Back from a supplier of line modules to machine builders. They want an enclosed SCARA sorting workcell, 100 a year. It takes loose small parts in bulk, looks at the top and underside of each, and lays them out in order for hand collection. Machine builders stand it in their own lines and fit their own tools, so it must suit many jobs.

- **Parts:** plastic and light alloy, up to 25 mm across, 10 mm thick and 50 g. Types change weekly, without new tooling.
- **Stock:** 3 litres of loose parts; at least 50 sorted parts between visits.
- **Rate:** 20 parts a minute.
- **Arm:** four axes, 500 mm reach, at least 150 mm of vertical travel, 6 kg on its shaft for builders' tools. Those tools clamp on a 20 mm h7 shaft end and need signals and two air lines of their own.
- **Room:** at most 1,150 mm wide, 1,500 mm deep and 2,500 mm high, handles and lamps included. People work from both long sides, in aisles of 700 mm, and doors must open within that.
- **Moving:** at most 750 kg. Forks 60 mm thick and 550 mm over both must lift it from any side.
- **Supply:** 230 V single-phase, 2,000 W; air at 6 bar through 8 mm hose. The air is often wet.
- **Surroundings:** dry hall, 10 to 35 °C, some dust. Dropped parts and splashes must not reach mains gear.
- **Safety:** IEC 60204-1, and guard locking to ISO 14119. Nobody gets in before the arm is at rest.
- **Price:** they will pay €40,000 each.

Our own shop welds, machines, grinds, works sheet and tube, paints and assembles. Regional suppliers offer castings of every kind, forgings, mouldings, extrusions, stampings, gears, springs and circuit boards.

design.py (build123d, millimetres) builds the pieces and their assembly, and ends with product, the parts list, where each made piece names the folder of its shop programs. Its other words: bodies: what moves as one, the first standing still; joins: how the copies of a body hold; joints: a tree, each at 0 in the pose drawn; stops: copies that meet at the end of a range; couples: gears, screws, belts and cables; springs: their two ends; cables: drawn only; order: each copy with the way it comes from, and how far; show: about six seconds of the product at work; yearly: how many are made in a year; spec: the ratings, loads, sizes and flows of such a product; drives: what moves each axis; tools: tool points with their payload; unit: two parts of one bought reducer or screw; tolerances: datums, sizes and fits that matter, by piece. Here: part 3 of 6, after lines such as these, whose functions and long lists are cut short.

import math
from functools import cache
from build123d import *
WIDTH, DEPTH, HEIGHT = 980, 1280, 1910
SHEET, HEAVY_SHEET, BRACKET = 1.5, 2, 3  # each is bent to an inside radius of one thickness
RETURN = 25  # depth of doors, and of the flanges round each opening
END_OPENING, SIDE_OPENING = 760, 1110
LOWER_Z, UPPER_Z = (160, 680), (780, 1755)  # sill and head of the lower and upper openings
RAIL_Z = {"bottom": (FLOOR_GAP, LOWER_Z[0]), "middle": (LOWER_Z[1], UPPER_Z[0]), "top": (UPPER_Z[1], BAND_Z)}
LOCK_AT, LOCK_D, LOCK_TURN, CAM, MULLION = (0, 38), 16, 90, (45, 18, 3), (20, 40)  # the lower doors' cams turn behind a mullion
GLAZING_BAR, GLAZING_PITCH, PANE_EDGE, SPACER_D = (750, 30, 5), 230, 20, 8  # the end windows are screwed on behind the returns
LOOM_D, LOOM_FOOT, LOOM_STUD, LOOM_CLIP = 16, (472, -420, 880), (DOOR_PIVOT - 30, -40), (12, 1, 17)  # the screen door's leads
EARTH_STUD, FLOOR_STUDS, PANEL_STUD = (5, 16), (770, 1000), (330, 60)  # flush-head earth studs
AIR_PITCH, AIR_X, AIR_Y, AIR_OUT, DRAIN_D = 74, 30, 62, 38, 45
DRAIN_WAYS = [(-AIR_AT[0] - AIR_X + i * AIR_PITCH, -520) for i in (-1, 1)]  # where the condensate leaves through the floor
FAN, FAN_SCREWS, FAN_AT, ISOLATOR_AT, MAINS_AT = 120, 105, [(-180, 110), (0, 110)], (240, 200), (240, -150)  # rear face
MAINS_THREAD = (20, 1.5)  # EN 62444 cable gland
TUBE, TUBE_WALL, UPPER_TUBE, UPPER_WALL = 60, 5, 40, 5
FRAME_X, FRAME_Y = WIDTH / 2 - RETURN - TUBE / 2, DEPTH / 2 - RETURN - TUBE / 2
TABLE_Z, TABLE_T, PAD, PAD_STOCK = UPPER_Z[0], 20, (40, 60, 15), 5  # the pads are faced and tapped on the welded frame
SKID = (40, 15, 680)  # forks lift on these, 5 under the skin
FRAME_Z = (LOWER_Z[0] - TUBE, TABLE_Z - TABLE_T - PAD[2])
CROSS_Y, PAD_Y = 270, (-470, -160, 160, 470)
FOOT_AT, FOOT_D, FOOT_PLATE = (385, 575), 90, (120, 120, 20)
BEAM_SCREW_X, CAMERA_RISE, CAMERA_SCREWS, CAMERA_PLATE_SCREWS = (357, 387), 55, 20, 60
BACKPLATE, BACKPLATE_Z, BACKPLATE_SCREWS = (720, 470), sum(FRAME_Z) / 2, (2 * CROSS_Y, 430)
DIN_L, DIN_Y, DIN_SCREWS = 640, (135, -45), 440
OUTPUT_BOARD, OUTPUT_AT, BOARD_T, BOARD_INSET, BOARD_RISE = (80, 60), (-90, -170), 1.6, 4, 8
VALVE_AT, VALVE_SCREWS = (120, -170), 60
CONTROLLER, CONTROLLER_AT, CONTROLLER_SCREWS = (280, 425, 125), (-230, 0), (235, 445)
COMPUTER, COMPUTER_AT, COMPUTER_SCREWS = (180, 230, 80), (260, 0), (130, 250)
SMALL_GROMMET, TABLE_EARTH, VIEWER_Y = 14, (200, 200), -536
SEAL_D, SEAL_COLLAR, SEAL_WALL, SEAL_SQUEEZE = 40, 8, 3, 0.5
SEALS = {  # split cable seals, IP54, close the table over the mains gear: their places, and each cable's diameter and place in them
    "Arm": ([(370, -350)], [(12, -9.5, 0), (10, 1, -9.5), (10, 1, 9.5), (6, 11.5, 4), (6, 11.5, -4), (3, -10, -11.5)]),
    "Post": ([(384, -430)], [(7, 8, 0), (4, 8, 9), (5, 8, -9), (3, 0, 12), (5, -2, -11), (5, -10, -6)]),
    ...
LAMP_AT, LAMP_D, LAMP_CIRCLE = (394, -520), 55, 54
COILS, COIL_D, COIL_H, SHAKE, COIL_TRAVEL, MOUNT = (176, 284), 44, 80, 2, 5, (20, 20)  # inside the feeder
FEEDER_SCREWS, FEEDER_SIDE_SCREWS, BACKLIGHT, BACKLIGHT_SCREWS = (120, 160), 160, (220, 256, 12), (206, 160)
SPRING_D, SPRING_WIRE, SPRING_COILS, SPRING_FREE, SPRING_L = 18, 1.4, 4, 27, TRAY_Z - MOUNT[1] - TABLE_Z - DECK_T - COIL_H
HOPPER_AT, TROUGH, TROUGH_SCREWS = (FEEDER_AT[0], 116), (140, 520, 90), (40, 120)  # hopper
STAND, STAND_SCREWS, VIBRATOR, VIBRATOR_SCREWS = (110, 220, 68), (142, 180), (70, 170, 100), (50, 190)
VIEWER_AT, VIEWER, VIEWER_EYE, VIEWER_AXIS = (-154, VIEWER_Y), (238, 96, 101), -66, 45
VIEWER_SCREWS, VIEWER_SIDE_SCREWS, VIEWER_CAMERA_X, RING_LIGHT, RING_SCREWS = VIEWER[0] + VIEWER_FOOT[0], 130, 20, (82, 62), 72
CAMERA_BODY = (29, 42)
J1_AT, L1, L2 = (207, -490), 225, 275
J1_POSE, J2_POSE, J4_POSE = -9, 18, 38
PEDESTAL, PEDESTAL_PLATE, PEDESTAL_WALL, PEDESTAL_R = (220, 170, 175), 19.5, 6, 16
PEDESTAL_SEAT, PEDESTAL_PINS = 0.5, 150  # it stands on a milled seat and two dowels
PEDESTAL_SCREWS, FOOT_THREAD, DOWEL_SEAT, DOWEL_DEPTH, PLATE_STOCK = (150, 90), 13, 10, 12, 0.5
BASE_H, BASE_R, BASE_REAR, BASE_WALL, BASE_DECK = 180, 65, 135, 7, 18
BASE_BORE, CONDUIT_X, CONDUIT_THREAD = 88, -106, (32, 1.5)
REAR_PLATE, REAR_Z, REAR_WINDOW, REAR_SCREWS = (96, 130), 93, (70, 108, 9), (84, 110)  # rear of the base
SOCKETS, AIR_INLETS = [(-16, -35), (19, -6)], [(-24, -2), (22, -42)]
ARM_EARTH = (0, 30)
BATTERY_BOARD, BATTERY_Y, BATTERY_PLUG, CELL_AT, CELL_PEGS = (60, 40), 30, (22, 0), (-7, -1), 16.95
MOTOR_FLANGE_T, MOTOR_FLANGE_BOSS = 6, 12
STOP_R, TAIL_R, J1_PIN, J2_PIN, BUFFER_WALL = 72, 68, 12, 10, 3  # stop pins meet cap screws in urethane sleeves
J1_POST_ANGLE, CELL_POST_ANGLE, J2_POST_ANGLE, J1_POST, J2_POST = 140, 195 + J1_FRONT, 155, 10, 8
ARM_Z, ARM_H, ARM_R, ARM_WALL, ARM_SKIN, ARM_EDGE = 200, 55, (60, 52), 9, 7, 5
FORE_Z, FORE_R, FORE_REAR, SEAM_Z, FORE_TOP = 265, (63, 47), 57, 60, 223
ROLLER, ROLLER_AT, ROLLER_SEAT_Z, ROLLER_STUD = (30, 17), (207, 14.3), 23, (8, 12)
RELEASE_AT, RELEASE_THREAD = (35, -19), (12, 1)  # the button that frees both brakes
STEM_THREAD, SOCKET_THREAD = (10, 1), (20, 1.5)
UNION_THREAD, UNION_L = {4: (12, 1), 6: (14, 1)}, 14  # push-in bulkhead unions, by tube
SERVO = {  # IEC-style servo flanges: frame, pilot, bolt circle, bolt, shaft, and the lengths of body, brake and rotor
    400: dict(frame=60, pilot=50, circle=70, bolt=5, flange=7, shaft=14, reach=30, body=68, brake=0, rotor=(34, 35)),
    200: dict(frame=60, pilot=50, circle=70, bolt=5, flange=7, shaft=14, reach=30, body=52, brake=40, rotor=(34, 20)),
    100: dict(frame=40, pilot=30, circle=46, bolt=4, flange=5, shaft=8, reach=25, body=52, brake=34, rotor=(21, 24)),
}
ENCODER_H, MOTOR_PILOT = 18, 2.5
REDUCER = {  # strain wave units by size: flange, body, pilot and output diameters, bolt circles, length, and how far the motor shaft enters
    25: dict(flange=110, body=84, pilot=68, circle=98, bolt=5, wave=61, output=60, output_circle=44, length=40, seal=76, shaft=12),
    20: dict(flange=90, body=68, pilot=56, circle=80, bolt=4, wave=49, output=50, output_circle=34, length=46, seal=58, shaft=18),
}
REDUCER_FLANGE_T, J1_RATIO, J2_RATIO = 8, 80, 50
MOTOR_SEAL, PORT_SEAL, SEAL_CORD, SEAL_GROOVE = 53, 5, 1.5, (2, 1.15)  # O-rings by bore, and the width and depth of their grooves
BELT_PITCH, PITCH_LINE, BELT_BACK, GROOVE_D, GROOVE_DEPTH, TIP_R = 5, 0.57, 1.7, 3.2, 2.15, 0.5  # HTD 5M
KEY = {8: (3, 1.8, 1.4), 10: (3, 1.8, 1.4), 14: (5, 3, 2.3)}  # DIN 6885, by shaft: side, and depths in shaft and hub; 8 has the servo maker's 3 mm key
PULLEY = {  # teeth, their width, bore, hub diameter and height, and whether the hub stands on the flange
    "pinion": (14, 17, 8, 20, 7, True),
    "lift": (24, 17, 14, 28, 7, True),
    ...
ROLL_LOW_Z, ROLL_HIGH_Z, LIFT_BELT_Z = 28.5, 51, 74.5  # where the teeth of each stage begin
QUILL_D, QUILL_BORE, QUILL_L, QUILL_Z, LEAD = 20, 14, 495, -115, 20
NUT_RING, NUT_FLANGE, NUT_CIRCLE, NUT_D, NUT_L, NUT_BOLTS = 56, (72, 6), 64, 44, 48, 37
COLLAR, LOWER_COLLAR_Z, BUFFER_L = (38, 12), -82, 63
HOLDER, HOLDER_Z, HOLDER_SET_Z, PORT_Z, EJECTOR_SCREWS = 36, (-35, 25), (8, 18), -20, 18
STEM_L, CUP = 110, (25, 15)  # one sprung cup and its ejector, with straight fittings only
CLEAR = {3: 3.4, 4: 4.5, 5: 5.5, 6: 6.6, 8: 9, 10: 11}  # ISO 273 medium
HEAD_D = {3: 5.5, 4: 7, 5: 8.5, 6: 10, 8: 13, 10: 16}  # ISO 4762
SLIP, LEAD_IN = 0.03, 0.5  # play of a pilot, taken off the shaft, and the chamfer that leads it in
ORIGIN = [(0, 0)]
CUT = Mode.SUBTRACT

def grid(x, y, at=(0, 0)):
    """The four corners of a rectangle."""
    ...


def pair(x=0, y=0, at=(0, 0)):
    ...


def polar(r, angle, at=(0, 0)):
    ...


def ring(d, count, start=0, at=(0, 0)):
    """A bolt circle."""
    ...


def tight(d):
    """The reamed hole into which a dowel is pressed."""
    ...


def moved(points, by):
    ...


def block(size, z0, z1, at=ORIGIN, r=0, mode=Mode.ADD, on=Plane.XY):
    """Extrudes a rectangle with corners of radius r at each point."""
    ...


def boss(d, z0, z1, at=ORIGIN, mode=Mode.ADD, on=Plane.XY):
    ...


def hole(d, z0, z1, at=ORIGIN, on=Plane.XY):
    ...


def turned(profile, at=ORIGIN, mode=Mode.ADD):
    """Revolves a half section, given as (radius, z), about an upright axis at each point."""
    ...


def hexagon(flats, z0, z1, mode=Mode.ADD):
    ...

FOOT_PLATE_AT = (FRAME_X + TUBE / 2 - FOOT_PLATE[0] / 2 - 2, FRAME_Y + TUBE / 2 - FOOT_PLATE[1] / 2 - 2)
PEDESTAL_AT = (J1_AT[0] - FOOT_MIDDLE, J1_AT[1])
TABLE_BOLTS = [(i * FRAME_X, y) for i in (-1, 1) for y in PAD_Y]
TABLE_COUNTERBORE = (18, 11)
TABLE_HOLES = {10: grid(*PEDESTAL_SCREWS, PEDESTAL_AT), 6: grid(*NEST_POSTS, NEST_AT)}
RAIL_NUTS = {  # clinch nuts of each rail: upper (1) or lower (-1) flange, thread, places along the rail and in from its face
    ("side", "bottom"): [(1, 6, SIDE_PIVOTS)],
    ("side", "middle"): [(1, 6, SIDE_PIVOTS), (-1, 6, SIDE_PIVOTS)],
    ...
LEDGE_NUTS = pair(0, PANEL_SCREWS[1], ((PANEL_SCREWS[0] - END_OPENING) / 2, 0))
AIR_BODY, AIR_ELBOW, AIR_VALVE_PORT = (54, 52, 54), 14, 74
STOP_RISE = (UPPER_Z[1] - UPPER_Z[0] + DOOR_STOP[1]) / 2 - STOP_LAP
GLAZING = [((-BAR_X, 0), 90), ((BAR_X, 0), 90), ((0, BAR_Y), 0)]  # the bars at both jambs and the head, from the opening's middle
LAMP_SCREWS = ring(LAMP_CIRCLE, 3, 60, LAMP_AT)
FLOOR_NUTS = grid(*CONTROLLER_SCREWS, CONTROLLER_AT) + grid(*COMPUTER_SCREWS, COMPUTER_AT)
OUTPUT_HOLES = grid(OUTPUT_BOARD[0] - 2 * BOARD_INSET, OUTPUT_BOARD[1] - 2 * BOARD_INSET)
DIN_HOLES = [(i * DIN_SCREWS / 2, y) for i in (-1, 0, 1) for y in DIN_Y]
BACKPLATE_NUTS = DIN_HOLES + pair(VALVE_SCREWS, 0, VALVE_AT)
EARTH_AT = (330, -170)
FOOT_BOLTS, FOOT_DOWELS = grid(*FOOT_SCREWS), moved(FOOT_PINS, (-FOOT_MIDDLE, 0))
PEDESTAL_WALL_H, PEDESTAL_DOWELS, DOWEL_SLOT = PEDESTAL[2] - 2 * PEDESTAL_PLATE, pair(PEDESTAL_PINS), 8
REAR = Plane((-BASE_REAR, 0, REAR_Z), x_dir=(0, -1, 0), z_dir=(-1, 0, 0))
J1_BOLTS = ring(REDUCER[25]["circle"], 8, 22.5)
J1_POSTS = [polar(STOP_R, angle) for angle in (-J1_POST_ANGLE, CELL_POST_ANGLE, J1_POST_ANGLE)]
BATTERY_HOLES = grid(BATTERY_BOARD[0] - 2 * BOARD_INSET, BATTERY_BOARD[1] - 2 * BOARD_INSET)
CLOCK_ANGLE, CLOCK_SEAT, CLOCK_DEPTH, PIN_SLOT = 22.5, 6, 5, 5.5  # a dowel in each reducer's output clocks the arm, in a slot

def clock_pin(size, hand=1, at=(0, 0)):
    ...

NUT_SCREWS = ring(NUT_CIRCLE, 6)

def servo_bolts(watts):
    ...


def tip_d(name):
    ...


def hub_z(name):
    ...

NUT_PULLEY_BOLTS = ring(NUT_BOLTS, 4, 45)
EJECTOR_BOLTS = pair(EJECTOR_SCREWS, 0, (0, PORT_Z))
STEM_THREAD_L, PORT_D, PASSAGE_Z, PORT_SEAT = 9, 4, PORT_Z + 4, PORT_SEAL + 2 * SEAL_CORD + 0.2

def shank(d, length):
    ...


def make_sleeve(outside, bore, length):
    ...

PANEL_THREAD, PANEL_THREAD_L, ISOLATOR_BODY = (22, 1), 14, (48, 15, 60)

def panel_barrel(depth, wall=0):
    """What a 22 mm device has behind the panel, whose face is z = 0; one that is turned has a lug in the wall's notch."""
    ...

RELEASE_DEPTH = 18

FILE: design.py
def make_brake_release():
    with BuildPart() as button:
        turned([(0, 0), (8, 0), (8, 4), (7, 5), (5, 5), (5, 8), (4, 9), (0, 9)])
        boss(RELEASE_THREAD[0], -10, 0)
        boss(10, -RELEASE_DEPTH, 0)
    return button.part


def make_isolator():
    with BuildPart() as switch:
        block((64, 64), 0, 5, r=6)
        boss(50, 5, 16)
        block((12, 56), 16, 32, r=3)
        panel_barrel(ISOLATOR_BODY[1] + 8, SHEET)
        block((4, 3.1), -ISOLATOR_BODY[1] - 8, -ISOLATOR_BODY[1], [(10, 0)], mode=CUT)
    return switch.part


def make_isolator_body():
    """Clips on the handle's barrel from behind the panel, with a rib in its groove."""
    side, front, back = ISOLATOR_BODY
    with BuildPart() as body:
        block((side, side), -back, -front, r=3)
        hole(20, -front - 8, -front)
        block((3.8, 3), -front - 8, -front, [(10, 0)])
    return body.part


def make_cord_gland():
    with BuildPart() as gland:
        hexagon(24, 0, 5)
        turned([(0, 5), (10, 5), (10, 9), (12, 9), (12, 21), (8, 27), (0, 27)])
        boss(MAINS_THREAD[0], -9, 0)
        hole(8.2, -9, 27)
    return gland.part


def make_gland_nut():
    with BuildPart() as nut:
        hexagon(26, 0, 6)
        hole(MAINS_THREAD[0], 0, 6)
    return nut.part


def make_bulkhead_coupling():
    with BuildPart() as coupling:
        hexagon(27, 0, 7)
        turned([(0, 7), (11, 7), (11, 24), (12.5, 24), (12.5, 36), (10, 38), (0, 38)])
        panel_barrel(24)
        hole(8.2, -24, 38)
    return coupling.part


def wider(thread, over):
    return (thread[0] + over, thread[1])


def make_socket(over=0):
    with BuildPart() as socket:
        boss(28 + over, 0, 4)
        boss(SOCKET_THREAD[0] + over, 4, 14)
        boss(PANEL_THREAD[0] + over, -PANEL_THREAD_L, 0)
        boss(20 + over, -16, 0)
        hole(12, -16, 14)
    return socket.part


def make_plug(over=0):
    with BuildPart() as plug:
        turned([(0, 4), *[(r + over / 2, z) for r, z in ((13.5, 4), (13.5, 18), (11, 18), (11, 34), (8, 42))], (0, 42)])
        hole(SOCKET_THREAD[0] + over, 4, 14.5)
        hole(12, 4, 42)
    return plug.part


def make_grommet(hole_d, wall, bore):
    """Drawn without the inner lip that is squeezed through the hole"""
    with BuildPart() as grommet:
        boss(hole_d + 6, 0, 2)
        boss(hole_d + 0.2, -wall - 2, 0)
        hole(bore, -wall - 2, 2)
    return grommet.part


def make_cable_seal(name):
    """Its raised collar closes round each cable and grips it; its skirt is squeezed into the table's hole."""
    r = SEAL_D / 2
    inside, outside = r + SEAL_SQUEEZE - SEAL_WALL, r + SEAL_SQUEEZE
    with BuildPart() as seal:
        turned([(0, SEAL_COLLAR), (r, SEAL_COLLAR), (r + 3, 0), (outside, 0), (outside, -TABLE_T), (r - 1, -TABLE_T - 2), (inside, -TABLE_T - 2), (inside, 0), (0, 0)])
        for d, x, y in SEALS[name][1]:
            hole(d, 0, SEAL_COLLAR, [(x, y)])
    return seal.part


LOOM_AXIS = (LOOM_CLIP[2], LOOM_D / 2 + LOOM_CLIP[1])


def make_loom_clip():
    """A P-clip, about its screw; the loom runs along y."""
    width, t, reach = LOOM_CLIP
    with BuildPart() as clip:
        block((reach + 6, width), 0, 2 * t, [(reach / 2 - 3, 0)])
        boss(LOOM_D + 2 * t, -width / 2, width / 2, [LOOM_AXIS], on=Plane.XZ)
        hole(LOOM_D, -width, width, [LOOM_AXIS], Plane.XZ)
        hole(CLEAR[5], 0, 2 * t)
    return clip.part


CLIP_RISE = 4


def make_cable_clip():
    """Stuck on by its foot; the lead runs along x."""
    with BuildPart() as clip:
        block((25, 10), 0, 1.5, r=2)
        boss(7.6, -4, 4, [(0, CLIP_RISE)], on=Plane.YZ)
        hole(5, -4, 4, [(0, CLIP_RISE)], Plane.YZ)
        block((8, 2.5), CLIP_RISE, 2 * CLIP_RISE, mode=CUT)
    return clip.part


DRAIN_OUTLET = (20, -28)


def make_drain_funnel():
    """Sits in the recess's floor under a filter bowl, and passes the condensate to a hose at its side."""
    r, (reach, z) = DRAIN_D / 2, DRAIN_OUTLET
    with BuildPart() as funnel:
        turned([(0, z - 6), (7, z - 6), (7, -22), (r + 0.1, -4), (r + 0.1, 0), (r + 2, 0), (r + 2, 1.5), (r - 2, 1.5), (r - 2, -3), (4, -21), (4, z - 3), (0, z - 3)])
        boss(11, 5, reach, [(0, z)], on=Plane.XZ)
        hole(6.2, 0, reach, [(0, z)], Plane.XZ)
    return funnel.part


LAMP_Z = (158, 226, 280, 324)  # buzzer, green, amber, top
LAMP_FLANGE_T, LAMP_RING = 6, 7


def make_stack_light():
    r = LAMP_D / 2
    with BuildPart() as light:
        turned([(0, 0), (35, 0), (35, LAMP_FLANGE_T), (18, LAMP_FLANGE_T), (15, 76), (12, 76), (12, LAMP_Z[0] - 6), (r - 4, LAMP_Z[0]),
                (r, LAMP_Z[0] + 6), (r, LAMP_Z[1]), (0, LAMP_Z[1])])
        boss(46, -15, 15, [(0, 97)], on=Plane.YZ)
        for way in (-1, 1):
            hole(16, 12 * way, 15 * way, [(0, 97)], Plane.YZ)
        block((22, 2.5), r - 3, r, [(0, LAMP_Z[1] - 14 - 6 * k) for k in range(4)], mode=CUT, on=Plane.XZ.rotated((0, 0, 45)))
        hole(10, 0, LAMP_Z[0])
        hole(SMALL_GROMMET + 8, 0, 3)
        hole(CLEAR[4], 0, LAMP_FLANGE_T, moved(LAMP_SCREWS, (-LAMP_AT[0], -LAMP_AT[1])))
    return light.part


def make_lamp_tier(tier):
    with BuildPart() as lens:
        boss(LAMP_D, LAMP_Z[tier], LAMP_Z[tier + 1] - LAMP_RING)
        chamfer(lens.edges().filter_by(GeomType.CIRCLE), 1)
    return lens.part


def make_lamp_ring():
    """Closes the top of a tier."""
    with BuildPart() as cap:
        boss(LAMP_D, -LAMP_RING, 0)
        chamfer(cap.edges().filter_by(GeomType.CIRCLE), 1)
    return cap.part


FAN_T = 38


def make_fan():
    with BuildPart() as fan:
        block((FAN, FAN), 0, FAN_T, r=6)
        hole(FAN - 6, 0, FAN_T)
        boss(48, 4, FAN_T)
        for d in (70, 90):
            add(make_sleeve(d + 4, d, 2).moved(Pos(0, 0, FAN_T - 2)))
        with Locations(*[Rot(0, 0, 60 * k) * Pos(0, 0, FAN_T - 1) for k in range(3)]):
            Box(FAN - 2, 4, 2)
        with Locations(*[Rot(0, 0, 72 * k) * Pos(38, 0, 18) * Rot(35, 0, 0) for k in range(5)]):
            Box(32, 32, 1.5)
        hole(4, 0, 14, grid(FAN_SCREWS, FAN_SCREWS))
    return fan.part


G_QUARTER, BOWL_THREAD, BONNET_THREAD = (13.157, 1.337), (36, 1.5), (30, 1.5)  # ISO 228 G1/4
AIR_SIDE, AIR_FOOT = AIR_BODY[0] / 2, AIR_BODY[1] / 2


def make_air_regulator():
    """The middle unit of the air set, about the line of its G1/4 ports; its spacers carry the wall brackets."""
    with BuildPart() as regulator:
        block(AIR_BODY, -AIR_BODY[2] / 2, AIR_BODY[2] / 2, r=5)
        block((AIR_PITCH - AIR_BODY[0], 46), SHEET - AIR_OUT, 22, pair(AIR_PITCH))
        block((30, 30), 0, AIR_BODY[2] / 2 + 6, r=3)
        hole(24, AIR_BODY[2] / 2 + 5, AIR_BODY[2] / 2 + 6)
        boss(G_QUARTER[0], AIR_SIDE - AIR_PITCH - 9, AIR_PITCH - AIR_SIDE + 9, on=Plane.YZ)
        hole(BONNET_THREAD[0], AIR_FOOT - 8, AIR_FOOT, on=Plane.XZ)
        hole(8.2, -AIR_PITCH, AIR_PITCH, on=Plane.YZ)
        hole(5, SHEET - AIR_OUT, SHEET - AIR_OUT + 12, pair(AIR_PITCH))
    return regulator.part


def make_air_knob():
    with BuildPart() as knob:
        boss(BONNET_THREAD[0], AIR_FOOT - 7, AIR_FOOT, on=Plane.XZ)
        boss(36, AIR_FOOT, 46, on=Plane.XZ)
        boss(50, 46, 90, on=Plane.XZ)
        fillet(knob.edges().group_by(Axis.Y)[0], 8)
    return knob.part


def make_air_head():
    with BuildPart() as head:
        block(AIR_BODY, -AIR_BODY[2] / 2, AIR_BODY[2] / 2, r=5)
        hole(8.2, -AIR_SIDE, AIR_SIDE, on=Plane.YZ)
        for way in (-1, 1):
            hole(G_QUARTER[0], way * AIR_SIDE, way * (AIR_SIDE - 10), on=Plane.YZ)
        hole(BOWL_THREAD[0], AIR_FOOT - 8, AIR_FOOT, on=Plane.XZ)
    return head.part

def make_air_bowl():
    with BuildPart() as bowl:
        boss(BOWL_THREAD[0], AIR_FOOT - 7, AIR_FOOT, on=Plane.XZ)
        boss(44, AIR_FOOT, 122, on=Plane.XZ)
        fillet(bowl.edges().group_by(Axis.Y)[0], 14)
        boss(12, 122, 140, on=Plane.XZ)
        block((8, 44), 19, 24, [(0, -76)], 3.9, CUT)
    return bowl.part


def make_air_valve():
    with BuildPart() as valve:
        boss(18, 0, 24, on=Plane.YZ)
        block((62, 34), -17, 17, [(55, 0)], 4)
        block((56, 12), 17, 30, [(55, 8)], 4)
        boss(G_QUARTER[0], -9, 0, on=Plane.YZ)
        hole(8.2, -9, AIR_VALVE_PORT + 4, on=Plane.YZ)
        hole(8.2, -17, 0, [(AIR_VALVE_PORT, 0)])
    return valve.part


def make_air_elbow():
    with BuildPart() as elbow:
        boss(18, -AIR_ELBOW - 8, 0, on=Plane.YZ)
        boss(G_QUARTER[0], 0, 9, on=Plane.YZ)
        boss(14, -22, 0, [(-AIR_ELBOW, 0)])
        hole(8.2, -AIR_ELBOW - 5, 9, on=Plane.YZ)
        hole(8, -22, 0, [(-AIR_ELBOW, 0)])
    return elbow.part


DIN = (35, 7.5, 27)  # EN 60715 top hat: width, height, crown
RAIL_UNITS = {  # width, height, depth, rail, places along it
    "Mains filter": (50, 90, 80, 0, [-270]), "Breaker": (36, 85, 70, 0, [-215]), "Contactor": (45, 80, 85, 0, [-160, -105]),
    "Power supply": (85, 125, 128, 0, [-30]), "Safety relay": (45, 100, 112, 0, [42]), "Feeder driver": (70, 110, 100, 0, [110]),
    "Light controller": (45, 100, 90, 0, [190]), "Earth terminal": (72, 60, 60, 0, [265]),
    "Terminal block": (120, 50, 60, 1, [-210]), "Input output module": (110, 90, 70, 1, [-50]), "Network switch": (64, 100, 80, 1, [60]),
}


def make_din_rail():
    with BuildPart() as rail:
        block((DIN_L, DIN[2]), 0, DIN[1])
        block((DIN_L, DIN[0]), DIN[1] - 1, DIN[1])
        block((DIN_L, DIN[2] - 2), 1, DIN[1], mode=CUT)
        hole(CLEAR[4], 0, 1, [(x, 0) for x, y in DIN_HOLES if y == DIN_Y[0]])
    return rail.part


def make_rail_unit(name):
    """A case with terminals on its shoulders, and a foot that clips over the rail."""
    width, height, depth = RAIL_UNITS[name][:3]
    count = int(width // 9)
    with BuildPart() as unit:
        block((width, height), 3, depth - 16)
        block((width, height / 2), depth - 16, depth)
        block((width, DIN[0]), DIN[1] - 1, DIN[1], mode=CUT)
        block((width, DIN[2] + 4), 3, DIN[1], mode=CUT)
        hole(5, depth - 20, depth - 16, [(9 * (k - (count - 1) / 2), way * 0.38 * height) for k in range(count) for way in (-1, 1)])
    return unit.part


def eared_case(size, screws):
    """A case on two mounting ears."""
    block(size, 0, size[2], r=3)
    block((screws[0] + 20, screws[1] + 18), 0, 2.5, r=3)
    hole(CLEAR[5], 0, 3, grid(*screws))


CONTROLLER_EARTH = (130, 18)


def make_controller():
    with BuildPart() as case:
        eared_case(CONTROLLER, CONTROLLER_SCREWS)
        block((36, 80), -CONTROLLER[0] / 2 - 14, 0, [(y, 62) for y in (-170, 170)], 4, on=Plane.YZ)
        block((30, 14), -CONTROLLER[0] / 2 - 8, 0, [(y, z) for y in (-100, -50, 0, 50, 100) for z in (40, 85)], on=Plane.YZ)
        boss(EARTH_STUD[0], -CONTROLLER[0] / 2 - EARTH_STUD[1], 0, [CONTROLLER_EARTH], on=Plane.YZ)
        block((92, 92), 0, CONTROLLER[0] / 2 + 26, [(y, 62) for y in (-105, 0, 105)], 8, on=Plane.YZ)
    return case.part


def make_vision_computer():
    with BuildPart() as case:
        eared_case(COMPUTER, COMPUTER_SCREWS)
        block((6, COMPUTER[1]), COMPUTER[2] - 16, COMPUTER[2], [(12 * k, 0) for k in range(-6, 7)], mode=CUT)
    return case.part


def make_solenoid_valve():
    """The 3/2 valve feeds the ejector. The 2/2 valve blows off, and at rest shuts its line, which is open to the cup."""
    with BuildPart() as valve:
        block((VALVE_SCREWS + 12, 36), 0, 4, r=3)
        block((44, 36), 4, 30)
        block((19, 30), 30, 62, pair(22), 2)
        hole(CLEAR[4], 0, 4, pair(VALVE_SCREWS))
        hole(8.2, 0, 18, [(0, 17)], Plane.XZ)
        hole(6.2, -18, 0, pair(22, 0, (0, 17)), Plane.XZ)
        hole(4, -12, 12, [(0, 17)], Plane.YZ)
    return valve.part


C_MOUNT = (25.4, 0.794)


def make_camera():
    side, length = CAMERA_BODY
    with BuildPart() as camera:
        block((side, side), -length / 2, length / 2, r=1.5)
        block((16, 13), -length / 2 - 8, 0)
        hole(C_MOUNT[0], length / 2 - 5, length / 2)
        hole(3, -side / 2, 5 - side / 2, pair(CAMERA_SCREWS), Plane.XZ)
    return camera.part


def lens_barrel(length):
    turned([(0, -4), (C_MOUNT[0] / 2, -4), (C_MOUNT[0] / 2, 0), (14, 0), (14, 10), (13, 10), (13, 14), (14, 14), (14, length), (0, length)])


def make_lens():
    with BuildPart() as lens:
        lens_barrel(40)
        hole(22, 38, 40)
    return lens.part


def make_mirror_lens():
    """Looks along +z, and through its mirror along +x."""
    reach = VIEWER_CAMERA_X - VIEWER_EYE
    with BuildPart() as lens:
        lens_barrel(reach - 20)
        with BuildSketch(Plane.XZ):
            Polygon((-20, reach - 22), (20, reach - 22), (20, reach + 22), (16, reach + 22), (-20, reach - 14), align=None)
        extrude(amount=18, both=True)
        hole(30, 18, 20, [(0, reach)], Plane.YZ)
    return lens.part


def make_ring_light():
    with BuildPart() as light:
        boss(RING_LIGHT[0], SHEET, 16)
        boss(RING_LIGHT[1], -1, SHEET)
        hole(32, -1, 16)
        hole(3, SHEET, 9, pair(RING_SCREWS))
    return light.part


def make_backlight():
    with BuildPart() as light:
        block(BACKLIGHT, 0, BACKLIGHT[2], r=4)
        hole(4, 0, 9, grid(*BACKLIGHT_SCREWS))
    return light.part


COIL_GAP, ROD_FOOT = (28, 68), 17


def make_voice_coil_magnet():
    floor = ROD_FOOT - COIL_TRAVEL - 1
    with BuildPart() as magnet:
        boss(COIL_D, 0, COIL_H)
        hole(34, *COIL_GAP)
        hole(10.05, floor, COIL_H)
        block((2, 8), floor, COIL_GAP[0], [(5.05, 0)])
        hole(6, 0, 9)
    return magnet.part


def make_voice_coil_rod():
    """A flat in its lower bush keeps it from turning."""
    with BuildPart() as rod:
        boss(10, ROD_FOOT, COIL_H + SPRING_L)
        block((2, 10), ROD_FOOT, COIL_GAP[0] + COIL_TRAVEL, [(5, 0)], mode=CUT)
        boss(33, COIL_GAP[0] + COIL_TRAVEL, COIL_GAP[1] - COIL_TRAVEL)
        hole(5, COIL_H + SPRING_L - 12, COIL_H + SPRING_L)
    return rod.part


def make_tray_mount():
    d, height = MOUNT
    with BuildPart() as bobbin:
        boss(d, 0, height)
        turned([(d / 2, 2), (d / 2 - 1.5, 6), (d / 2 - 1.5, height - 6), (d / 2, height - 2)], mode=CUT)
        boss(5, -8, 0)
        hole(5, height - 7, height)
    return bobbin.part


def make_vibrator():
    width, length, height = VIBRATOR
    with BuildPart() as drive:
        block((width, VIBRATOR_SCREWS[1] + 18), 0, 6, r=3)
        block(VIBRATOR, 6, 40, r=4)
        block((width - 20, 70), 40, height - 14)
        block((width, length - 20), height - 14, height, r=4)
        with Locations(*[Pos(0, y, height / 2 + 12) * Rot(-15, 0, 0) for y in (-62, 62)]):
            Box(width - 14, 3, height - 44)
        hole(CLEAR[5], 0, 6, grid(*VIBRATOR_SCREWS))
        hole(4, height - 10, height, grid(*TROUGH_SCREWS))
    return drive.part


# ================================================================ bought units of the arm
def servo_body(watts, z0, z1):
    size = SERVO[watts]
    block((size["frame"],) * 2, z0, z1, r=size["frame"] / 12)
    block((size["bolt"] * 4,) * 2, z0, min(z1, -size["flange"]), grid(size["frame"], size["frame"]), size["bolt"], CUT)
    hole(size["bolt"] * 2, z0, min(z1, -size["flange"]), ring(size["circle"], 4, 45))


def make_stator(watts):
    """Flange face on z = 0, shaft toward +z."""
    size = SERVO[watts]
    core, length = size["rotor"]
    with BuildPart() as stator:
        servo_body(watts, -size["body"], 0)
        boss(size["pilot"] - SLIP, 0, MOTOR_PILOT)
        block((12, 20), 2 - size["body"], 26 - size["body"], [(size["frame"] / 2 + 5, 0)], 2)
        hole(CLEAR[size["bolt"]], -size["flange"], 0, servo_bolts(watts))
        hole(size["shaft"] + 0.05, -size["body"], MOTOR_PILOT)
        hole(core + 0.8, -16.1 - length, -15.9)
    return stator.part


def make_rotor(watts):
    """With its DIN 6885 key."""
    size = SERVO[watts]
    core, length = size["rotor"]
    r, reach, (side, sunk, _) = size["shaft"] / 2, size["reach"], KEY[size["shaft"]]
    with BuildPart() as rotor:
        boss(size["shaft"] - 0.01, -size["body"] - size["brake"] - 10, reach)
        boss(core, -16 - length, -16)
        block((2 * (side - sunk), side), 14 if watts == 400 else 4, reach - 2, [(r, 0)])
        if size["frame"] == 60:
            hole(5, reach - 12, reach)
    return rotor.part


def make_encoder(watts):
    size = SERVO[watts]
    top = -size["body"] - size["brake"]
    with BuildPart() as encoder:
        boss(size["frame"] * 5 / 6, top - ENCODER_H, top)
        chamfer(encoder.edges().group_by(Axis.Z)[0], 2)
        hole(size["shaft"] + 0.5, top - 11, top)
    return encoder.part


def make_brake(watts):
    size = SERVO[watts]
    with BuildPart() as brake:
        servo_body(watts, -size["body"] - size["brake"], -size["body"])
        hole(size["shaft"] + 0.05, -size["body"] - size["brake"], 0)
    return brake.part


def roller_track(size):
    """Radius and height of the output bearing's rollers."""
    unit = REDUCER[size]
    return unit["wave"] / 2 + 4.5, unit["length"] - 12


def roller_section(size, half):
    r, z = roller_track(size)
    return [(r - half, z), (r, z - half), (r + half, z), (r, z + half)]


def make_reducer_housing(size):
    """Circular spline and outer race; its mounting face is z = 0, and the output lies toward +z."""
    unit = REDUCER[size]
    r, z = roller_track(size)
    with BuildPart() as housing:
        boss(unit["flange"], 0, REDUCER_FLANGE_T)
        boss(unit["body"], 0, unit["length"] - 4)
        boss(unit["pilot"] - SLIP, -3, 0)
        hole(unit["wave"] + 1, -3, 1)
        hole(unit["wave"] + 2.6, 1, 15)
        hole(2 * r + 0.2, 15, unit["length"])
        turned(roller_section(size, 3), mode=CUT)
        turned([(unit["seal"] / 2 - 0.3, 0), (unit["seal"] / 2 + 2.5, 0), (unit["seal"] / 2 + 2.5, 1.6), (unit["seal"] / 2 - 0.3, 1.6)], mode=CUT)
        hole(CLEAR[unit["bolt"]], 0, REDUCER_FLANGE_T, ring(unit["circle"], 8, 22.5))
    return housing.part


def make_output_bearing(size):
    with BuildPart() as rollers:
        turned(roller_section(size, 2.98))
    return rollers.part


def make_flexspline(size):
    """The cup, with the inner race and the output flange."""
    unit = REDUCER[size]
    r, z = roller_track(size)
    wave, length, out = unit["wave"] / 2, unit["length"], (unit["output"] - SLIP) / 2
    with BuildPart() as cup:
        turned([(wave + 0.05, 2), (wave + 1.2, 2), (wave + 1.2, z - 6), (r - 0.1, z - 6), (r - 0.1, length - 4), (out, length - 4), (out, length),
                (0, length), (0, z - 5), (wave + 0.05, z - 5)])
        turned(roller_section(size, 3), mode=CUT)
        hole(6, length - 14, length, ring(unit["output_circle"], 8))
        hole(tight(4), length - CLOCK_SEAT, length, [clock_pin(size)])
    return cup.part


WAVE_WEB = 3


def make_wave_generator(size):
    """Keyed to the motor's shaft, and drawn against its end by a screw."""
    tip = REDUCER[size]["shaft"]
    with BuildPart() as wave:
        boss(REDUCER[size]["wave"], 3, 13)
        boss(28, -3, tip + WAVE_WEB)
        hole(SERVO[400]["shaft"], -3, tip)
        hole(CLEAR[5], tip, tip + WAVE_WEB)
        block((4.6, 5.02), -3, tip, [(SERVO[400]["shaft"] / 2, 0)], mode=CUT)
    return wave.part


TRACK_Z = (150, 470)


def make_quill():
    """The ball-screw spline shaft: 20 h7 at the tool end, with a 1 mm flat."""
    with BuildPart() as quill:
        boss(QUILL_D - 0.02, 0, QUILL_L)
        chamfer(quill.edges().filter_by(GeomType.CIRCLE), 0.5)
        hole(QUILL_BORE, 0, QUILL_L)
        hole(3, 0, QUILL_L, pair(0, QUILL_D + 0.6))
        block((2, QUILL_D), 3, 23, [(-QUILL_D / 2, 0)], mode=CUT)
        with BuildSketch(Plane.XZ, mode=Mode.PRIVATE) as track:
            with Locations((QUILL_D / 2 + 0.7, 0)):
                Circle(1.8)
        turn = sweep(track.sketch, Edge.make_helix(LEAD, LEAD, QUILL_D / 2 + 0.7), is_frenet=True, mode=Mode.PRIVATE)
        for z in range(*TRACK_Z, LEAD):
            add(Pos(0, 0, z) * turn, mode=CUT)
    return quill.part


NUT_RINGS = {"spline": (20, 0, -21), "screw": (11, 12, -36)}  # ring ahead of the flange and behind it, and where the nut begins
NUT_RACE = (-4, 8)


def make_nut_ring(kind):
    """The nut's angular-contact outer ring; its flange seats on z = 0, and the pulley lies toward +z."""
    ahead, behind, _ = NUT_RINGS[kind]
    with BuildPart() as outer:
        boss(NUT_FLANGE[0], -NUT_FLANGE[1], 0)
        boss(NUT_RING - SLIP, -NUT_FLANGE[1] - behind, ahead)
        hole(NUT_D + 0.1, -NUT_FLANGE[1] - behind, ahead)
        hole(NUT_D + 5.05, NUT_RACE[0] - 0.02, NUT_RACE[1] + 0.02)
        hole(CLEAR[4], -NUT_FLANGE[1], 0, NUT_SCREWS)
    return outer.part


def make_nut(kind):
    start = NUT_RINGS[kind][2]
    face = start + NUT_L
    with BuildPart() as nut:
        boss(NUT_D, start, face)
        boss(NUT_D + 5, *NUT_RACE)
        boss(PULLEY[kind][2] - SLIP, face, face + 3)
        hole(QUILL_D + 0.02, start, face + 3)
        hole(4, face - 11, face, NUT_PULLEY_BOLTS)
        if kind == "spline":
            boss(2.96, start, face, pair(0, QUILL_D + 0.6))
    return nut.part


def make_collar():
    with BuildPart() as collar:
        boss(COLLAR[0], 0, COLLAR[1])
        chamfer(collar.edges().filter_by(GeomType.CIRCLE), 0.8)
        hole(QUILL_D - 0.02, 0, COLLAR[1])
        block((COLLAR[0] / 2, 1.5), 0, COLLAR[1], [(COLLAR[0] / 4 + 1, 0)], mode=CUT)
        hole(7.4, 4, 20, [(14, COLLAR[1] / 2)], Plane.XZ)
        boss(4, -6, 4, [(14, COLLAR[1] / 2)], on=Plane.XZ)
        boss(7, 4, 8, [(14, COLLAR[1] / 2)], on=Plane.XZ)
    return collar.part


def belt_plan(wheels, out):
    """The outline round wheels, given anticlockwise by centre and radius; one of negative radius presses on the belt's back."""
    wheels = [(at, r + out) for at, r in wheels]
    spans = list(zip(wheels, wheels[1:] + wheels[:1]))
    leaves = [math.degrees(math.atan2(b[1] - a[1], b[0] - a[0]) - math.acos((r - s) / math.dist(a, b))) for (a, r), (b, s) in spans]
    with BuildSketch() as plan:
        with BuildLine():
            for k, ((a, r), (b, s)) in enumerate(spans):
                wrap = (leaves[k] - leaves[k - 1]) % math.copysign(360, r)
                ThreePointArc(*[polar(r, leaves[k - 1] + wrap * share, a) for share in (0, 0.5, 1)])
                Line(polar(r, leaves[k], a), polar(s, leaves[k], b))
        make_face()
    return plan.sketch


def make_belt(small, large, centres, width, roller=None):
    """Drawn by its back; the teeth lie in the pulleys' grooves."""
    wheels = [((0, 0), tip_d(small) / 2), ((centres, 0), tip_d(large) / 2)] + ([(roller, -ROLLER[0] / 2 - BELT_BACK)] if roller else [])
    with BuildPart() as belt:
        extrude(belt_plan(wheels, BELT_BACK), width, dir=(0, 0, 1))
        extrude(belt_plan(wheels, 0), width, dir=(0, 0, 1), mode=CUT)
    return belt.part


ROLLER_RISE, ROLLER_AXLE = ROLL_LOW_Z - ROLLER_SEAT_Z, 10


def make_roller_post():
    """Its shoulder seats on z = 0."""
    top, axle = ROLLER_RISE + ROLLER[1], ROLLER_AXLE / 2
    with BuildPart() as post:
        turned([(0, 0), (9, 0), (9, ROLLER_RISE - 0.2), (axle, ROLLER_RISE - 0.2), (axle, top + 0.2), (7, top + 0.2), (7, top + 1.5), (0, top + 1.5)])
        shank(*ROLLER_STUD)
        hexagon(5, top - 4, top + 1.5, CUT)
    return post.part


def make_buffer(screw):
    """Stretched over a cap screw's head."""
    return make_sleeve(HEAD_D[screw] + 2 * BUFFER_WALL, HEAD_D[screw] - 0.5, screw)


CONDUIT_D, GLAND_H, BUNDLE = 36, 44, ring(17, 8)  # BUNDLE: the ways in the gland's seal, round one in the middle


def make_conduit_gland():
    with BuildPart() as gland:
        hexagon(38, 0, 8)
        turned([(0, 8), (20, 8), (21, 14), (21, GLAND_H - 2), (20, GLAND_H), (0, GLAND_H)])
        boss(CONDUIT_THREAD[0], -10, 0)
        hole(26, -10, 14)
        hole(5, 14, 20, ORIGIN + BUNDLE)
        hole(CONDUIT_D + 0.4, 20, GLAND_H)
    return gland.part


def make_air_union(tube):
    """Takes a tube at each end."""
    d = UNION_THREAD[tube][0]
    with BuildPart() as union:
        hexagon(d + tube / 2, 0, 6)
        boss(d - 1, 6, 15)
        boss(d, -UNION_L, 0)
        boss(tube + 5, -UNION_L - 3, 18)
        hole(tube + 0.2, -UNION_L - 3, 18)
    return union.part


def make_user_socket():
    with BuildPart() as socket:
        hexagon(24, 0, 5)
        turned([(0, 5), (13, 5), (13, 26), (10, 34), (0, 34)])
        boss(SOCKET_THREAD[0], -9, 0)
    return socket.part


EJECTOR = (34, 26, -93, -28)  # radial, across, foot and top; in the holder's coordinates
EJECTOR_PORTS, FITTING_H = pair(0, 13, (HOLDER / 2 + EJECTOR[0] - 9, 0)), 22


def make_ejector():
    radial, across, foot, top = EJECTOR
    x = HOLDER / 2
    with BuildPart() as ejector:
        block((radial, across), foot, top, [(x + radial / 2, 0)], 2)
        block((5, across), top - 2, PORT_Z + 8, [(x + 2.5, 0)])
        block((radial - 10, 2), foot + 12, foot + 18, pair(0, across, (x + radial / 2, 0)), mode=CUT)
        hole(CLEAR[3], x, x + 5, EJECTOR_BOLTS, Plane.YZ)
        hole(4, x, x + 3.5, [(0, PORT_Z)], Plane.YZ)
        hole(2, top - 14, PORT_Z, [(x + 2.5, 0)])
        hole(2, x + 2, x + radial, [(0, top - 13)], Plane.YZ)
        hole(5, top - 5, top, EJECTOR_PORTS)
        hole(2.5, top - 13, top, EJECTOR_PORTS)
        hole(2, -EJECTOR_PORTS[1][1], EJECTOR_PORTS[1][1], [(EJECTOR_PORTS[0][0], top - 13)], Plane.XZ)
    return ejector.part


def make_push_in_fitting():
    with BuildPart() as fitting:
        boss(5, -4, 0)
        hexagon(10, 0, 7)
        turned([(0, 7), (5, 7), (5, FITTING_H - 4), (4, FITTING_H - 4), (4, FITTING_H - 2), (5.5, FITTING_H - 2), (5.5, FITTING_H), (0, FITTING_H)])
        hole(2.5, -4, 6)
        hole(6.2, 6, FITTING_H)
    return fitting.part


def make_stem():
    """A sprung level compensator; z = 0 bears on the holder, and +z is its thread."""
    with BuildPart() as stem:
        boss(STEM_THREAD[0], 0, STEM_THREAD_L - 2)
        hexagon(19, -10, 0)
        turned([(0, -10), (8, -10), (8, -46), (10, -46), (10, -54), (6, -54), (6, -92), (0, -92)])
        hexagon(19, -46, -38)
        with Locations(*[(0, 0, -58 - 5 * k) for k in range(7)]):
            Torus(6, 1.2)  # its spring's coils
        hexagon(15, -STEM_L, -92)
        hole(3, -STEM_L, STEM_THREAD_L)
        hole(5, -STEM_L, 7 - STEM_L)
    return stem.part


def make_suction_cup():
    """A flat cup on its M5 nipple, whose shoulder seats on z = 0."""
    r, height = CUP[0] / 2, CUP[1]
    with BuildPart() as cup:
        turned([(1.2, 5), (2.5, 5), (2.5, 0), (6, 0), (6, 6 - height), (r, 1 - height), (r, -height), (r - 1, -height), (5, 3 - height), (1.2, 3 - height)])
    return cup.part


# ================================================================ layout: where each copy stands, what holds it, and when it goes in
PLACES, BODIES, JOINS, FASTENERS = {}, {"frame": []}, [], {}
X, Y, Z, DOWN = Vector(1, 0, 0), Vector(0, 1, 0), Vector(0, 0, 1), Vector(0, 0, -1)
HERE, HALF_TURN, OVER = Location(), Rot(0, 0, 180), Rot(180, 0, 0)
FASTENER_NAMES = {"ISO4762": "Cap screw", "ISO7380": "Button screw", "ISO10642": "Countersunk screw", "ISO4026": "Set screw", "ISO10511": "Lock nut",
                  "ISO4035": "Thin nut", "ISO7089": "Washer", "ISO2338": "Dowel", "CLINCH": "Clinch nut", "STUD": "Stud", "STANDOFF": "Standoff", "ORING": "O-ring"}


def frame(origin, z, x=None):
    return Plane(origin, x_dir=x, z_dir=z).location


def spots(on, points, z=0, over=False):
    return [on * Pos(x, y, z) * (OVER if over else HERE) for x, y in points]


def both(place):
    """A place, and the same half a turn round the cabinet."""
    return [place, HALF_TURN * place]


def corners(at, z):
    """A flat piece in all four corners, turned over for two of them."""
    return [Pos(0, 0, z) * turn * Pos(*at) for turn in (HERE, Rot(0, 180, 0), HALF_TURN, OVER)]


def axis_of(place, way=Z):
    return (place * Pos(way)).position - place.position


def point(place, *at):
    return [round(v, 3) for v in (place * Pos(*at)).position]


def place_of(copy):
    name, _, number = copy.rpartition("-")
    return PLACES[name][int(number) - 1]


def place(name, where, body="frame"):
    """Notes copies of a piece, and gives their names."""
    known, names = PLACES.setdefault(name, []), []
    for spot in where if isinstance(where, list) else [where]:
        known.append(spot)
        names.append(f"{name}-{len(known)}")
    BODIES.setdefault(body, []).extend(names)
    return names


def fastener(kind, where, body="frame", locked=False):
    name = f"{FASTENER_NAMES[kind.split()[0]]} {kind.split()[1]}" + " with thread lock" * locked
    FASTENERS[name] = kind
    return place(name, where, body)


def join(how, copies, to):
    """Joins each copy to one piece, or to its own of a list."""
    JOINS.extend([copy, to[k % len(to)], how] for k, copy in enumerate(copies))
    return copies


def step(copies, way=None, travel=60):
    """Steps that bring copies in from a direction; without one, each comes along its own axis."""
    ways = {}
    for copy in copies:
        ways.setdefault(tuple(round(v, 4) + 0 for v in (way or axis_of(place_of(copy)))), []).append(copy)
    return [{"put": names, "from": list(key), "travel": travel} for key, names in ways.items()]


def threaded(copies, *moves):
    """A step whose way in has corners; the moves lead from its place outward."""
    return [{"put": copies, "path": [[round(v, 2) for v in move] for move in moves]}]


def screwed(kind, where, body="frame", travel=45, locked=False):
    return step(fastener(kind, where, body, locked), travel=travel)


def first(copies):
    return [{"put": copies}]


def group(name, steps, way, travel):
    """Built aside, then brought in as one."""
    return [{"group": name, "steps": steps}, {"put": ["@" + name], "from": [round(v, 4) for v in way], "travel": travel}]


def earth_studs(sheet, points, t, body="frame"):
    """Pressed into a sheet, each with the washer and nut that hold its wires' lugs; gives them, and their steps."""
    on = place_of(sheet[0])
    studs = join("press", fastener("STUD M{}x{}".format(*EARTH_STUD), spots(on, points), body), sheet)
    steps = step(studs, -axis_of(on), 20) + step(fastener("ISO7089 M5", spots(on, points, t), body), travel=20)
    return studs, steps + screwed("ISO10511 M5", spots(on, points, t + 1), body, 20)


def ring_nuts(devices, wall, body="frame", name="Ring nut"):
    """The ring nuts of panel devices, from behind."""
    return step(place(name, [place_of(d) * Pos(0, 0, -wall) * OVER for d in devices], body), travel=70)


ALONG_X, ALONG_Y = frame((0, 0, 0), X, Y), frame((0, 0, 0), Y, -X)
WALLS = {"end": both(Pos(0, -DEPTH / 2) * ALONG_Y), "side": both(Pos(-WIDTH / 2, 0) * ALONG_X)}  # x along the wall, y up, z inward
LOW_TUBE_Z, HIGH_TUBE_Z = FRAME_Z[0] + TUBE / 2, FRAME_Z[1] - TUBE / 2
LOWER_MIDDLE, UPPER_MIDDLE = sum(LOWER_Z) / 2, sum(UPPER_Z) / 2
TABLE_TOP = Pos(0, 0, TABLE_Z)
ORDER = []

# ---------------------------------------------------------------- welded base frame
legs = place("Leg", spots(HERE, grid(2 * FRAME_X, 2 * FRAME_Y), sum(FRAME_Z) / 2))
foot_tubes = place("Foot tube", both(Pos(0, -FRAME_Y, LOW_TUBE_Z) * ALONG_X))
sill_tubes = place("Long tube", both(Pos(-FRAME_X, 0, LOW_TUBE_Z) * ALONG_Y * HALF_TURN))
bearers = place("Cross tube", [Pos(0, y, LOW_TUBE_Z) * ALONG_X for y in (-CROSS_Y, CROSS_Y)])
end_tubes = place("Cross tube", [Pos(0, y, HIGH_TUBE_Z) * ALONG_X for y in (-FRAME_Y, FRAME_Y)])
joists = place("Cross tube", [Pos(0, y, HIGH_TUBE_Z) * ALONG_X for y in (-CROSS_Y, CROSS_Y)])
long_tubes = place("Long tube", both(Pos(-FRAME_X, 0, HIGH_TUBE_Z) * ALONG_Y))
uprights = place("Upright", [frame((0, y, sum(FRAME_Z) / 2), Z, -Y) for y in (-CROSS_Y, CROSS_Y)])
foot_plates = place("Foot plate", corners(FOOT_PLATE_AT, FRAME_Z[0] - FOOT_PLATE[2] / 2))
pads = place("Table pad", spots(HERE, TABLE_BOLTS, FRAME_Z[1]))
mullions = place("Mullion", both(Pos((MULLION[0] - TUBE) / 2 - FRAME_X, 0, sum(FRAME_Z) / 2)))
SKID_WAYS = (((0, -FRAME_Y), ALONG_X), ((-FRAME_X, 0), ALONG_Y), ((0, -CROSS_Y), ALONG_X))  # the last pair is for forks from the ends
skids = place("Fork skid", [s for at, way in SKID_WAYS for s in both(Pos(*at, FRAME_Z[0] - SKID[1] / 2) * way)])
FLOOR = Pos(0, 0, LOWER_Z[0])
floor_pan = place("Floor pan", FLOOR)
for tubes in (foot_tubes, end_tubes):
    join("weld", legs, tubes)
for tubes, crossing in ((sill_tubes, bearers), (long_tubes, joists)):
    join("weld", legs, [t for t in tubes for _ in range(2)])
    for tube in tubes:
        join("weld", crossing, [tube])
join("weld", uprights * 2, bearers + joists)
join("weld", foot_plates, [foot_tubes[k] for k in (1, 1, 0, 0)])
join("weld", pads, [t for t in long_tubes for _ in PAD_Y])
join("weld", mullions * 2, sill_tubes + long_tubes)
join("weld", skids, foot_tubes + sill_tubes + bearers)
join("weld", foot_tubes + bearers, floor_pan)
floor_nuts = join("press", fastener("CLINCH M5", spots(FLOOR, FLOOR_NUTS, over=True)), floor_pan)
floor_studs, floor_steps = earth_studs(floor_pan, grid(*FLOOR_STUDS), HEAVY_SHEET)
ORDER += first(foot_tubes[:1]) + step(legs[::2], Z, 700) + step(sill_tubes, Z, 700) + step(legs[1::2], Y, 100) + step(foot_tubes[1:] + bearers, Z, 700)
ORDER += step(foot_plates + skids, DOWN) + group("floor", first(floor_pan) + step(floor_nuts) + floor_steps, Z, 700) + step(uprights + mullions, Z, 700)
ORDER += step(long_tubes, Z, 100) + step(end_tubes + joists, Z, 100) + step(pads, Z)

# ---------------------------------------------------------------- skin, stitch-welded round the frame
posts = [post for two in zip(place("Corner post", both(HERE)), place("Mirrored corner post", both(HERE))) for post in two]
join("weld", posts, [end_tubes[k] for k in (1, 1, 0, 0)])
join("weld", posts, [foot_tubes[k] for k in (1, 1, 0, 0)])
ORDER += step(posts[:2], Y, 150) + step(posts[2:], -Y, 150)
WALL_POSTS = {"end": [posts[2:], posts[:2]], "side": [posts[1:3], [posts[0], posts[3]]]}
for (wall, level), nuts in RAIL_NUTS.items():
    for face, between in zip(WALLS[wall], WALL_POSTS[wall]):
        low, high = RAIL_Z[level]
        web = face * Pos(0, (low + high) / 2)
        rail = place(f"{wall.title()} {level} rail", web)
        join("weld", between, rail)
        steps = first(rail)
        for flange, d, points in nuts:
            where = [web * Pos(x, flange * ((high - low) / 2 - HEAVY_SHEET), z) * Rot(90 * flange, 0, 0) for x, z in points]
            steps += step(join("press", fastener(f"CLINCH M{d}", where), rail), travel=20)
        ORDER += group(rail[0].lower(), steps, -axis_of(face), 80) if nuts else step(rail, -axis_of(face), 80)
door_stops, WINDOWS = [], [face * Pos(0, UPPER_MIDDLE, RETURN) for face in WALLS["end"]]
for k, face in enumerate(WALLS["side"], 1):
    where = [face * Pos(0, UPPER_MIDDLE, RETURN) * turn * Pos(0, -STOP_RISE) for turn in (HERE, HALF_TURN)]
    door_stops.append(join("weld", place("Door stop", where), [f"Side middle rail-{k}", f"Side top rail-{k}"]))
    ORDER += step(door_stops[-1])
for k, (window, between) in enumerate(zip(WINDOWS, WALL_POSTS["end"]), 1):
    bars = place("Glazing bar", [window * Pos(*at, -GLAZING_BAR[2]) * Rot(0, 0, angle) for at, angle in GLAZING])
    ORDER += step(join("weld", bars, [*between[::-1], f"End top rail-{k}"]))
PANELS = [face * Pos(0, LOWER_MIDDLE) for face in WALLS["end"]]
for panel, between in zip(PANELS, WALL_POSTS["end"]):
    for turn, post in zip((HERE, HALF_TURN), between):
        seat = panel * turn * Pos(END_OPENING / 2, 0, SHEET)
        ledge = join("weld", place("Panel ledge", seat), [post])
        nuts = join("press", fastener("CLINCH M5", spots(seat, LEDGE_NUTS, SHEET)), ledge)
        ORDER += group(ledge[0].lower(), first(ledge) + step(nuts), -axis_of(panel), 80)
FEET = grid(2 * FOOT_AT[0], 2 * FOOT_AT[1])
feet = place("Levelling foot", spots(HERE, FEET))
for foot, at in zip(feet, FEET):
    nut = fastener("ISO4035 M16", spots(HERE, [at], FRAME_Z[0] - FOOT_PLATE[2] - 8))
    ORDER += group(foot.lower(), first([foot]) + step(nut, Z, 70), DOWN, 70)
ORDER += step(join("press", place("Small grommet", spots(FLOOR, DRAIN_WAYS, HEAVY_SHEET)), floor_pan))

# ---------------------------------------------------------------- controls
BACK = Pos(TUBE / 2, 0, BACKPLATE_Z) * ALONG_X
backplate = place("Backplate", BACK)
steps = first(backplate) + step(join("press", fastener("STANDOFF M3x10", spots(BACK, moved(OUTPUT_HOLES, OUTPUT_AT))), backplate), -X)
main_stud, earthing = earth_studs(backplate, [EARTH_AT], HEAVY_SHEET)
steps += earthing + step(join("press", fastener("CLINCH M4", spots(BACK, BACKPLATE_NUTS, over=True)), backplate))
din_rails = place("DIN rail", spots(BACK, [(0, y) for y in DIN_Y], HEAVY_SHEET))
steps += step(din_rails) + screwed("ISO7380 M4x8", spots(BACK, DIN_HOLES, HEAVY_SHEET + 1))
for name, (_, _, _, row, along) in RAIL_UNITS.items():
    units = join("clamp", place(name, spots(BACK, [(x, DIN_Y[row]) for x in along], HEAVY_SHEET)), [din_rails[row]])
    steps += [s for unit in units for s in step([unit], Y, DIN_L + 60)]
OUTPUT = BACK * Pos(*OUTPUT_AT, HEAVY_SHEET + BOARD_RISE)
steps += step(place("Output board", OUTPUT)) + screwed("ISO7380 M3x6", spots(OUTPUT, OUTPUT_HOLES, BOARD_T))
VALVE = BACK * Pos(*VALVE_AT, HEAVY_SHEET)
steps += step(place("Solenoid valve", VALVE)) + screwed("ISO7380 M4x12", spots(VALVE, pair(VALVE_SCREWS), 4), travel=70)
ORDER += [{"group": "backplate", "steps": steps}] + threaded(["@backplate"], X * 15, Y * (DEPTH + BACKPLATE[0]) / 2)
ORDER += screwed("ISO7380 M5x10", spots(BACK, grid(*BACKPLATE_SCREWS), HEAVY_SHEET))
for name, at, screws in (("Arm controller", CONTROLLER_AT, CONTROLLER_SCREWS), ("Vision computer", COMPUTER_AT, COMPUTER_SCREWS)):
    seat = FLOOR * Pos(*at, HEAVY_SHEET)
    ORDER += threaded(place(name, seat), Z * 25, Y * -285, X * math.copysign(480, at[0])) + screwed("ISO4762 M5x12", spots(seat, grid(*screws), 2.5), locked=True)

# ---------------------------------------------------------------- table, with what is screwed to it from below
PEDESTAL_FOOT = TABLE_TOP * Pos(*PEDESTAL_AT, -PEDESTAL_SEAT) * HALF_TURN
PEDESTAL_TOP = PEDESTAL_FOOT * Pos(0, 0, PEDESTAL[2] - PEDESTAL_PLATE)
halves = place("Pedestal half", [PEDESTAL_FOOT * Pos(0, 0, PEDESTAL_PLATE) * turn for turn in (HERE, HALF_TURN)])
pedestal_top, pedestal_bottom = place("Pedestal top", PEDESTAL_TOP), place("Pedestal bottom", PEDESTAL_FOOT)
for other in (pedestal_bottom, pedestal_top):
    join("weld", halves, other)
join("weld", halves[:1], halves[1:])
dowels = join("press", fastener("ISO2338 6x20", spots(PEDESTAL_TOP, FOOT_DOWELS, PEDESTAL_PLATE - DOWEL_SEAT)), pedestal_top)
table = place("Table", TABLE_TOP)
steps = first(table) + step(join("press", fastener("ISO2338 6x20", spots(PEDESTAL_FOOT, PEDESTAL_DOWELS, -DOWEL_SEAT)), table))
steps += group("pedestal", first(pedestal_bottom) + step(halves[:1], Z, 150) + step(halves[1:], Z, 150) + step(pedestal_top) + step(dowels), Z, 60)
steps += screwed("ISO4762 M10x35", spots(TABLE_TOP, TABLE_HOLES[10], -TABLE_T, True))
steps += step(place("Nest post", spots(TABLE_TOP, TABLE_HOLES[6]))) + screwed("ISO4762 M6x30", spots(TABLE_TOP, TABLE_HOLES[6], -TABLE_T, True))
TABLE_LUG = TABLE_TOP * Pos(*TABLE_EARTH, -TABLE_T) * OVER
steps += step(fastener("ISO7089 M5", TABLE_LUG), travel=20) + screwed("ISO4762 M5x10", TABLE_LUG * Pos(0, 0, 1))
for name, (places, _) in SEALS.items():
    steps += step(join("press", place(f"{name} cable seal", spots(TABLE_TOP, places)), table))
ORDER += group("table", steps, Z, 1100) + screwed("ISO4762 M10x20", spots(TABLE_TOP, TABLE_BOLTS, -TABLE_COUNTERBORE[1]))

# ---------------------------------------------------------------- arm
BASE = Pos(*J1_AT, TABLE_Z - PEDESTAL_SEAT + PEDESTAL[2]) * HALF_TURN
ARM = BASE * Rot(0, 0, J1_POSE) * Pos(0, 0, ARM_Z)
FORE = ARM * Pos(L1, 0, FORE_Z - ARM_Z) * Rot(0, 0, J2_POSE)
QUILL = FORE * Pos(L2, 0) * Rot(0, 0, J4_POSE)
TOOL = QUILL * Pos(0, 0, QUILL_Z)


def servo(axis, watts, shaft, body, turn=0):
    """The parts of one motor; turn points its plug."""
    case = shaft * Rot(0, 0, turn)
    parts = place(f"{axis} stator", case, body) + place(f"{axis} rotor", shaft, f"{axis.lower()} rotor") + place(f"{axis} encoder", case, body)
    return parts + (place(f"{axis} brake", case, body) if SERVO[watts]["brake"] else [])


def servo_screws(watts, face, body, length):
    size = SERVO[watts]
    return screwed(f"ISO4762 M{size['bolt']}x{length}", spots(face, servo_bolts(watts), -size["flange"], True), body, 120, True)


def reducer(axis, size, face, body, output, driven):
    """The parts of one reducer, with its dowel and its seal."""
    parts = place(f"{axis} reducer", face, body) + place(f"{axis} output bearing", face, body)
    parts += place(f"{axis} flexspline", output, driven)
    pin = join("press", fastener("ISO2338 4x10", spots(output, [clock_pin(size)], REDUCER[size]["length"] - CLOCK_SEAT), driven), parts[-1:])
    return first(parts) + step(pin) + step(fastener(f"ORING {REDUCER[size]['seal']}x2", face * Pos(0, 0, 0.8), body), -axis_of(face), 20)


def wave_generator(axis, size, face):
    body = f"{axis.lower()} rotor"
    return step(place(f"{axis} wave generator", face, body)) + screwed("ISO4762 M5x12", face * Pos(0, 0, REDUCER[size]["shaft"] + WAVE_WEB), body, locked=True)


def pulley(name, kind, at, body, way):
    """A keyed pulley, and the set screw that bears on its key."""
    bore = PULLEY[kind][2]
    tip = at * Pos(bore / 2 + KEY[bore][0] - KEY[bore][1], 0, sum(hub_z(kind)) / 2) * Rot(0, 90, 0)
    return step(place(name, at, body), way, 90) + screwed("ISO4026 M4x5", tip * Pos(0, 0, 5), body, 20, True)


def stop_posts(name, d, length, where, body):
    screws = fastener(f"ISO4762 M{d}x{length}", where, body, True)
    return step(screws) + step(join("press", place(name, where, body), screws))


J1_MOTOR, J1_FACE = BASE * Pos(0, 0, BASE_H - MOTOR_FLANGE_BOSS), BASE * Pos(0, 0, BASE_H + MOTOR_FLANGE_T)
drive = first(place("Motor flange", J1_MOTOR)) + step(fastener(f"ORING {MOTOR_SEAL}x{SEAL_CORD}", J1_MOTOR * Pos(0, 0, SEAL_GROOVE[1] / 2)), DOWN, 20)
drive += step(servo("Shoulder", 400, J1_MOTOR, "frame", 180), DOWN) + servo_screws(400, J1_MOTOR, "frame", 14)
drive += wave_generator("Shoulder", 25, J1_FACE) + group("shoulder reducer", reducer("Shoulder", 25, J1_FACE, "frame", J1_FACE * Rot(0, 0, J1_POSE), "inner arm"), Z, 50)
arm = first(place("Base", BASE)) + group("shoulder drive", drive, Z, 130) + screwed("ISO4762 M5x25", spots(J1_FACE, J1_BOLTS, REDUCER_FLANGE_T), locked=True)
arm += stop_posts("Stop buffer", J1_POST, 16, spots(BASE, J1_POSTS[:2], BASE_H), "frame") + screwed(f"ISO4026 M{J1_POST}x10", spots(BASE, J1_POSTS[2:], BASE_H), locked=True)
arm += step(place("Conduit gland", BASE * Pos(CONDUIT_X, 0, BASE_H)))
CONNECTORS = BASE * REAR.location
BATTERY = CONNECTORS * Pos(0, BATTERY_Y, BRACKET - 10) * OVER
connector_plate = place("Connector plate", CONNECTORS)
standoffs = join("press", fastener("STANDOFF M3x10", spots(CONNECTORS, moved(BATTERY_HOLES, (0, BATTERY_Y)), BRACKET, True)), connector_plate)
arm_sockets = place("Power socket", spots(CONNECTORS, SOCKETS[:1], BRACKET)) + place("Socket", spots(CONNECTORS, SOCKETS[1:], BRACKET))
arm_stud, earthing = earth_studs(connector_plate, [ARM_EARTH], BRACKET)
steps = first(connector_plate) + step(standoffs, X) + earthing + step(arm_sockets)
steps += ring_nuts(arm_sockets[:1], BRACKET, name="Power ring nut") + ring_nuts(arm_sockets[1:], BRACKET)
steps += step(place("User air union", spots(CONNECTORS, AIR_INLETS, BRACKET)))
steps += step(place("Battery board", BATTERY)) + screwed("ISO7380 M3x6", spots(BATTERY, BATTERY_HOLES, BOARD_T))
arm += group("connector plate", steps, X, 60) + screwed("ISO7380 M4x12", spots(CONNECTORS, grid(*REAR_SCREWS), BRACKET))

inner_arm = place("Inner arm", ARM, "inner arm")
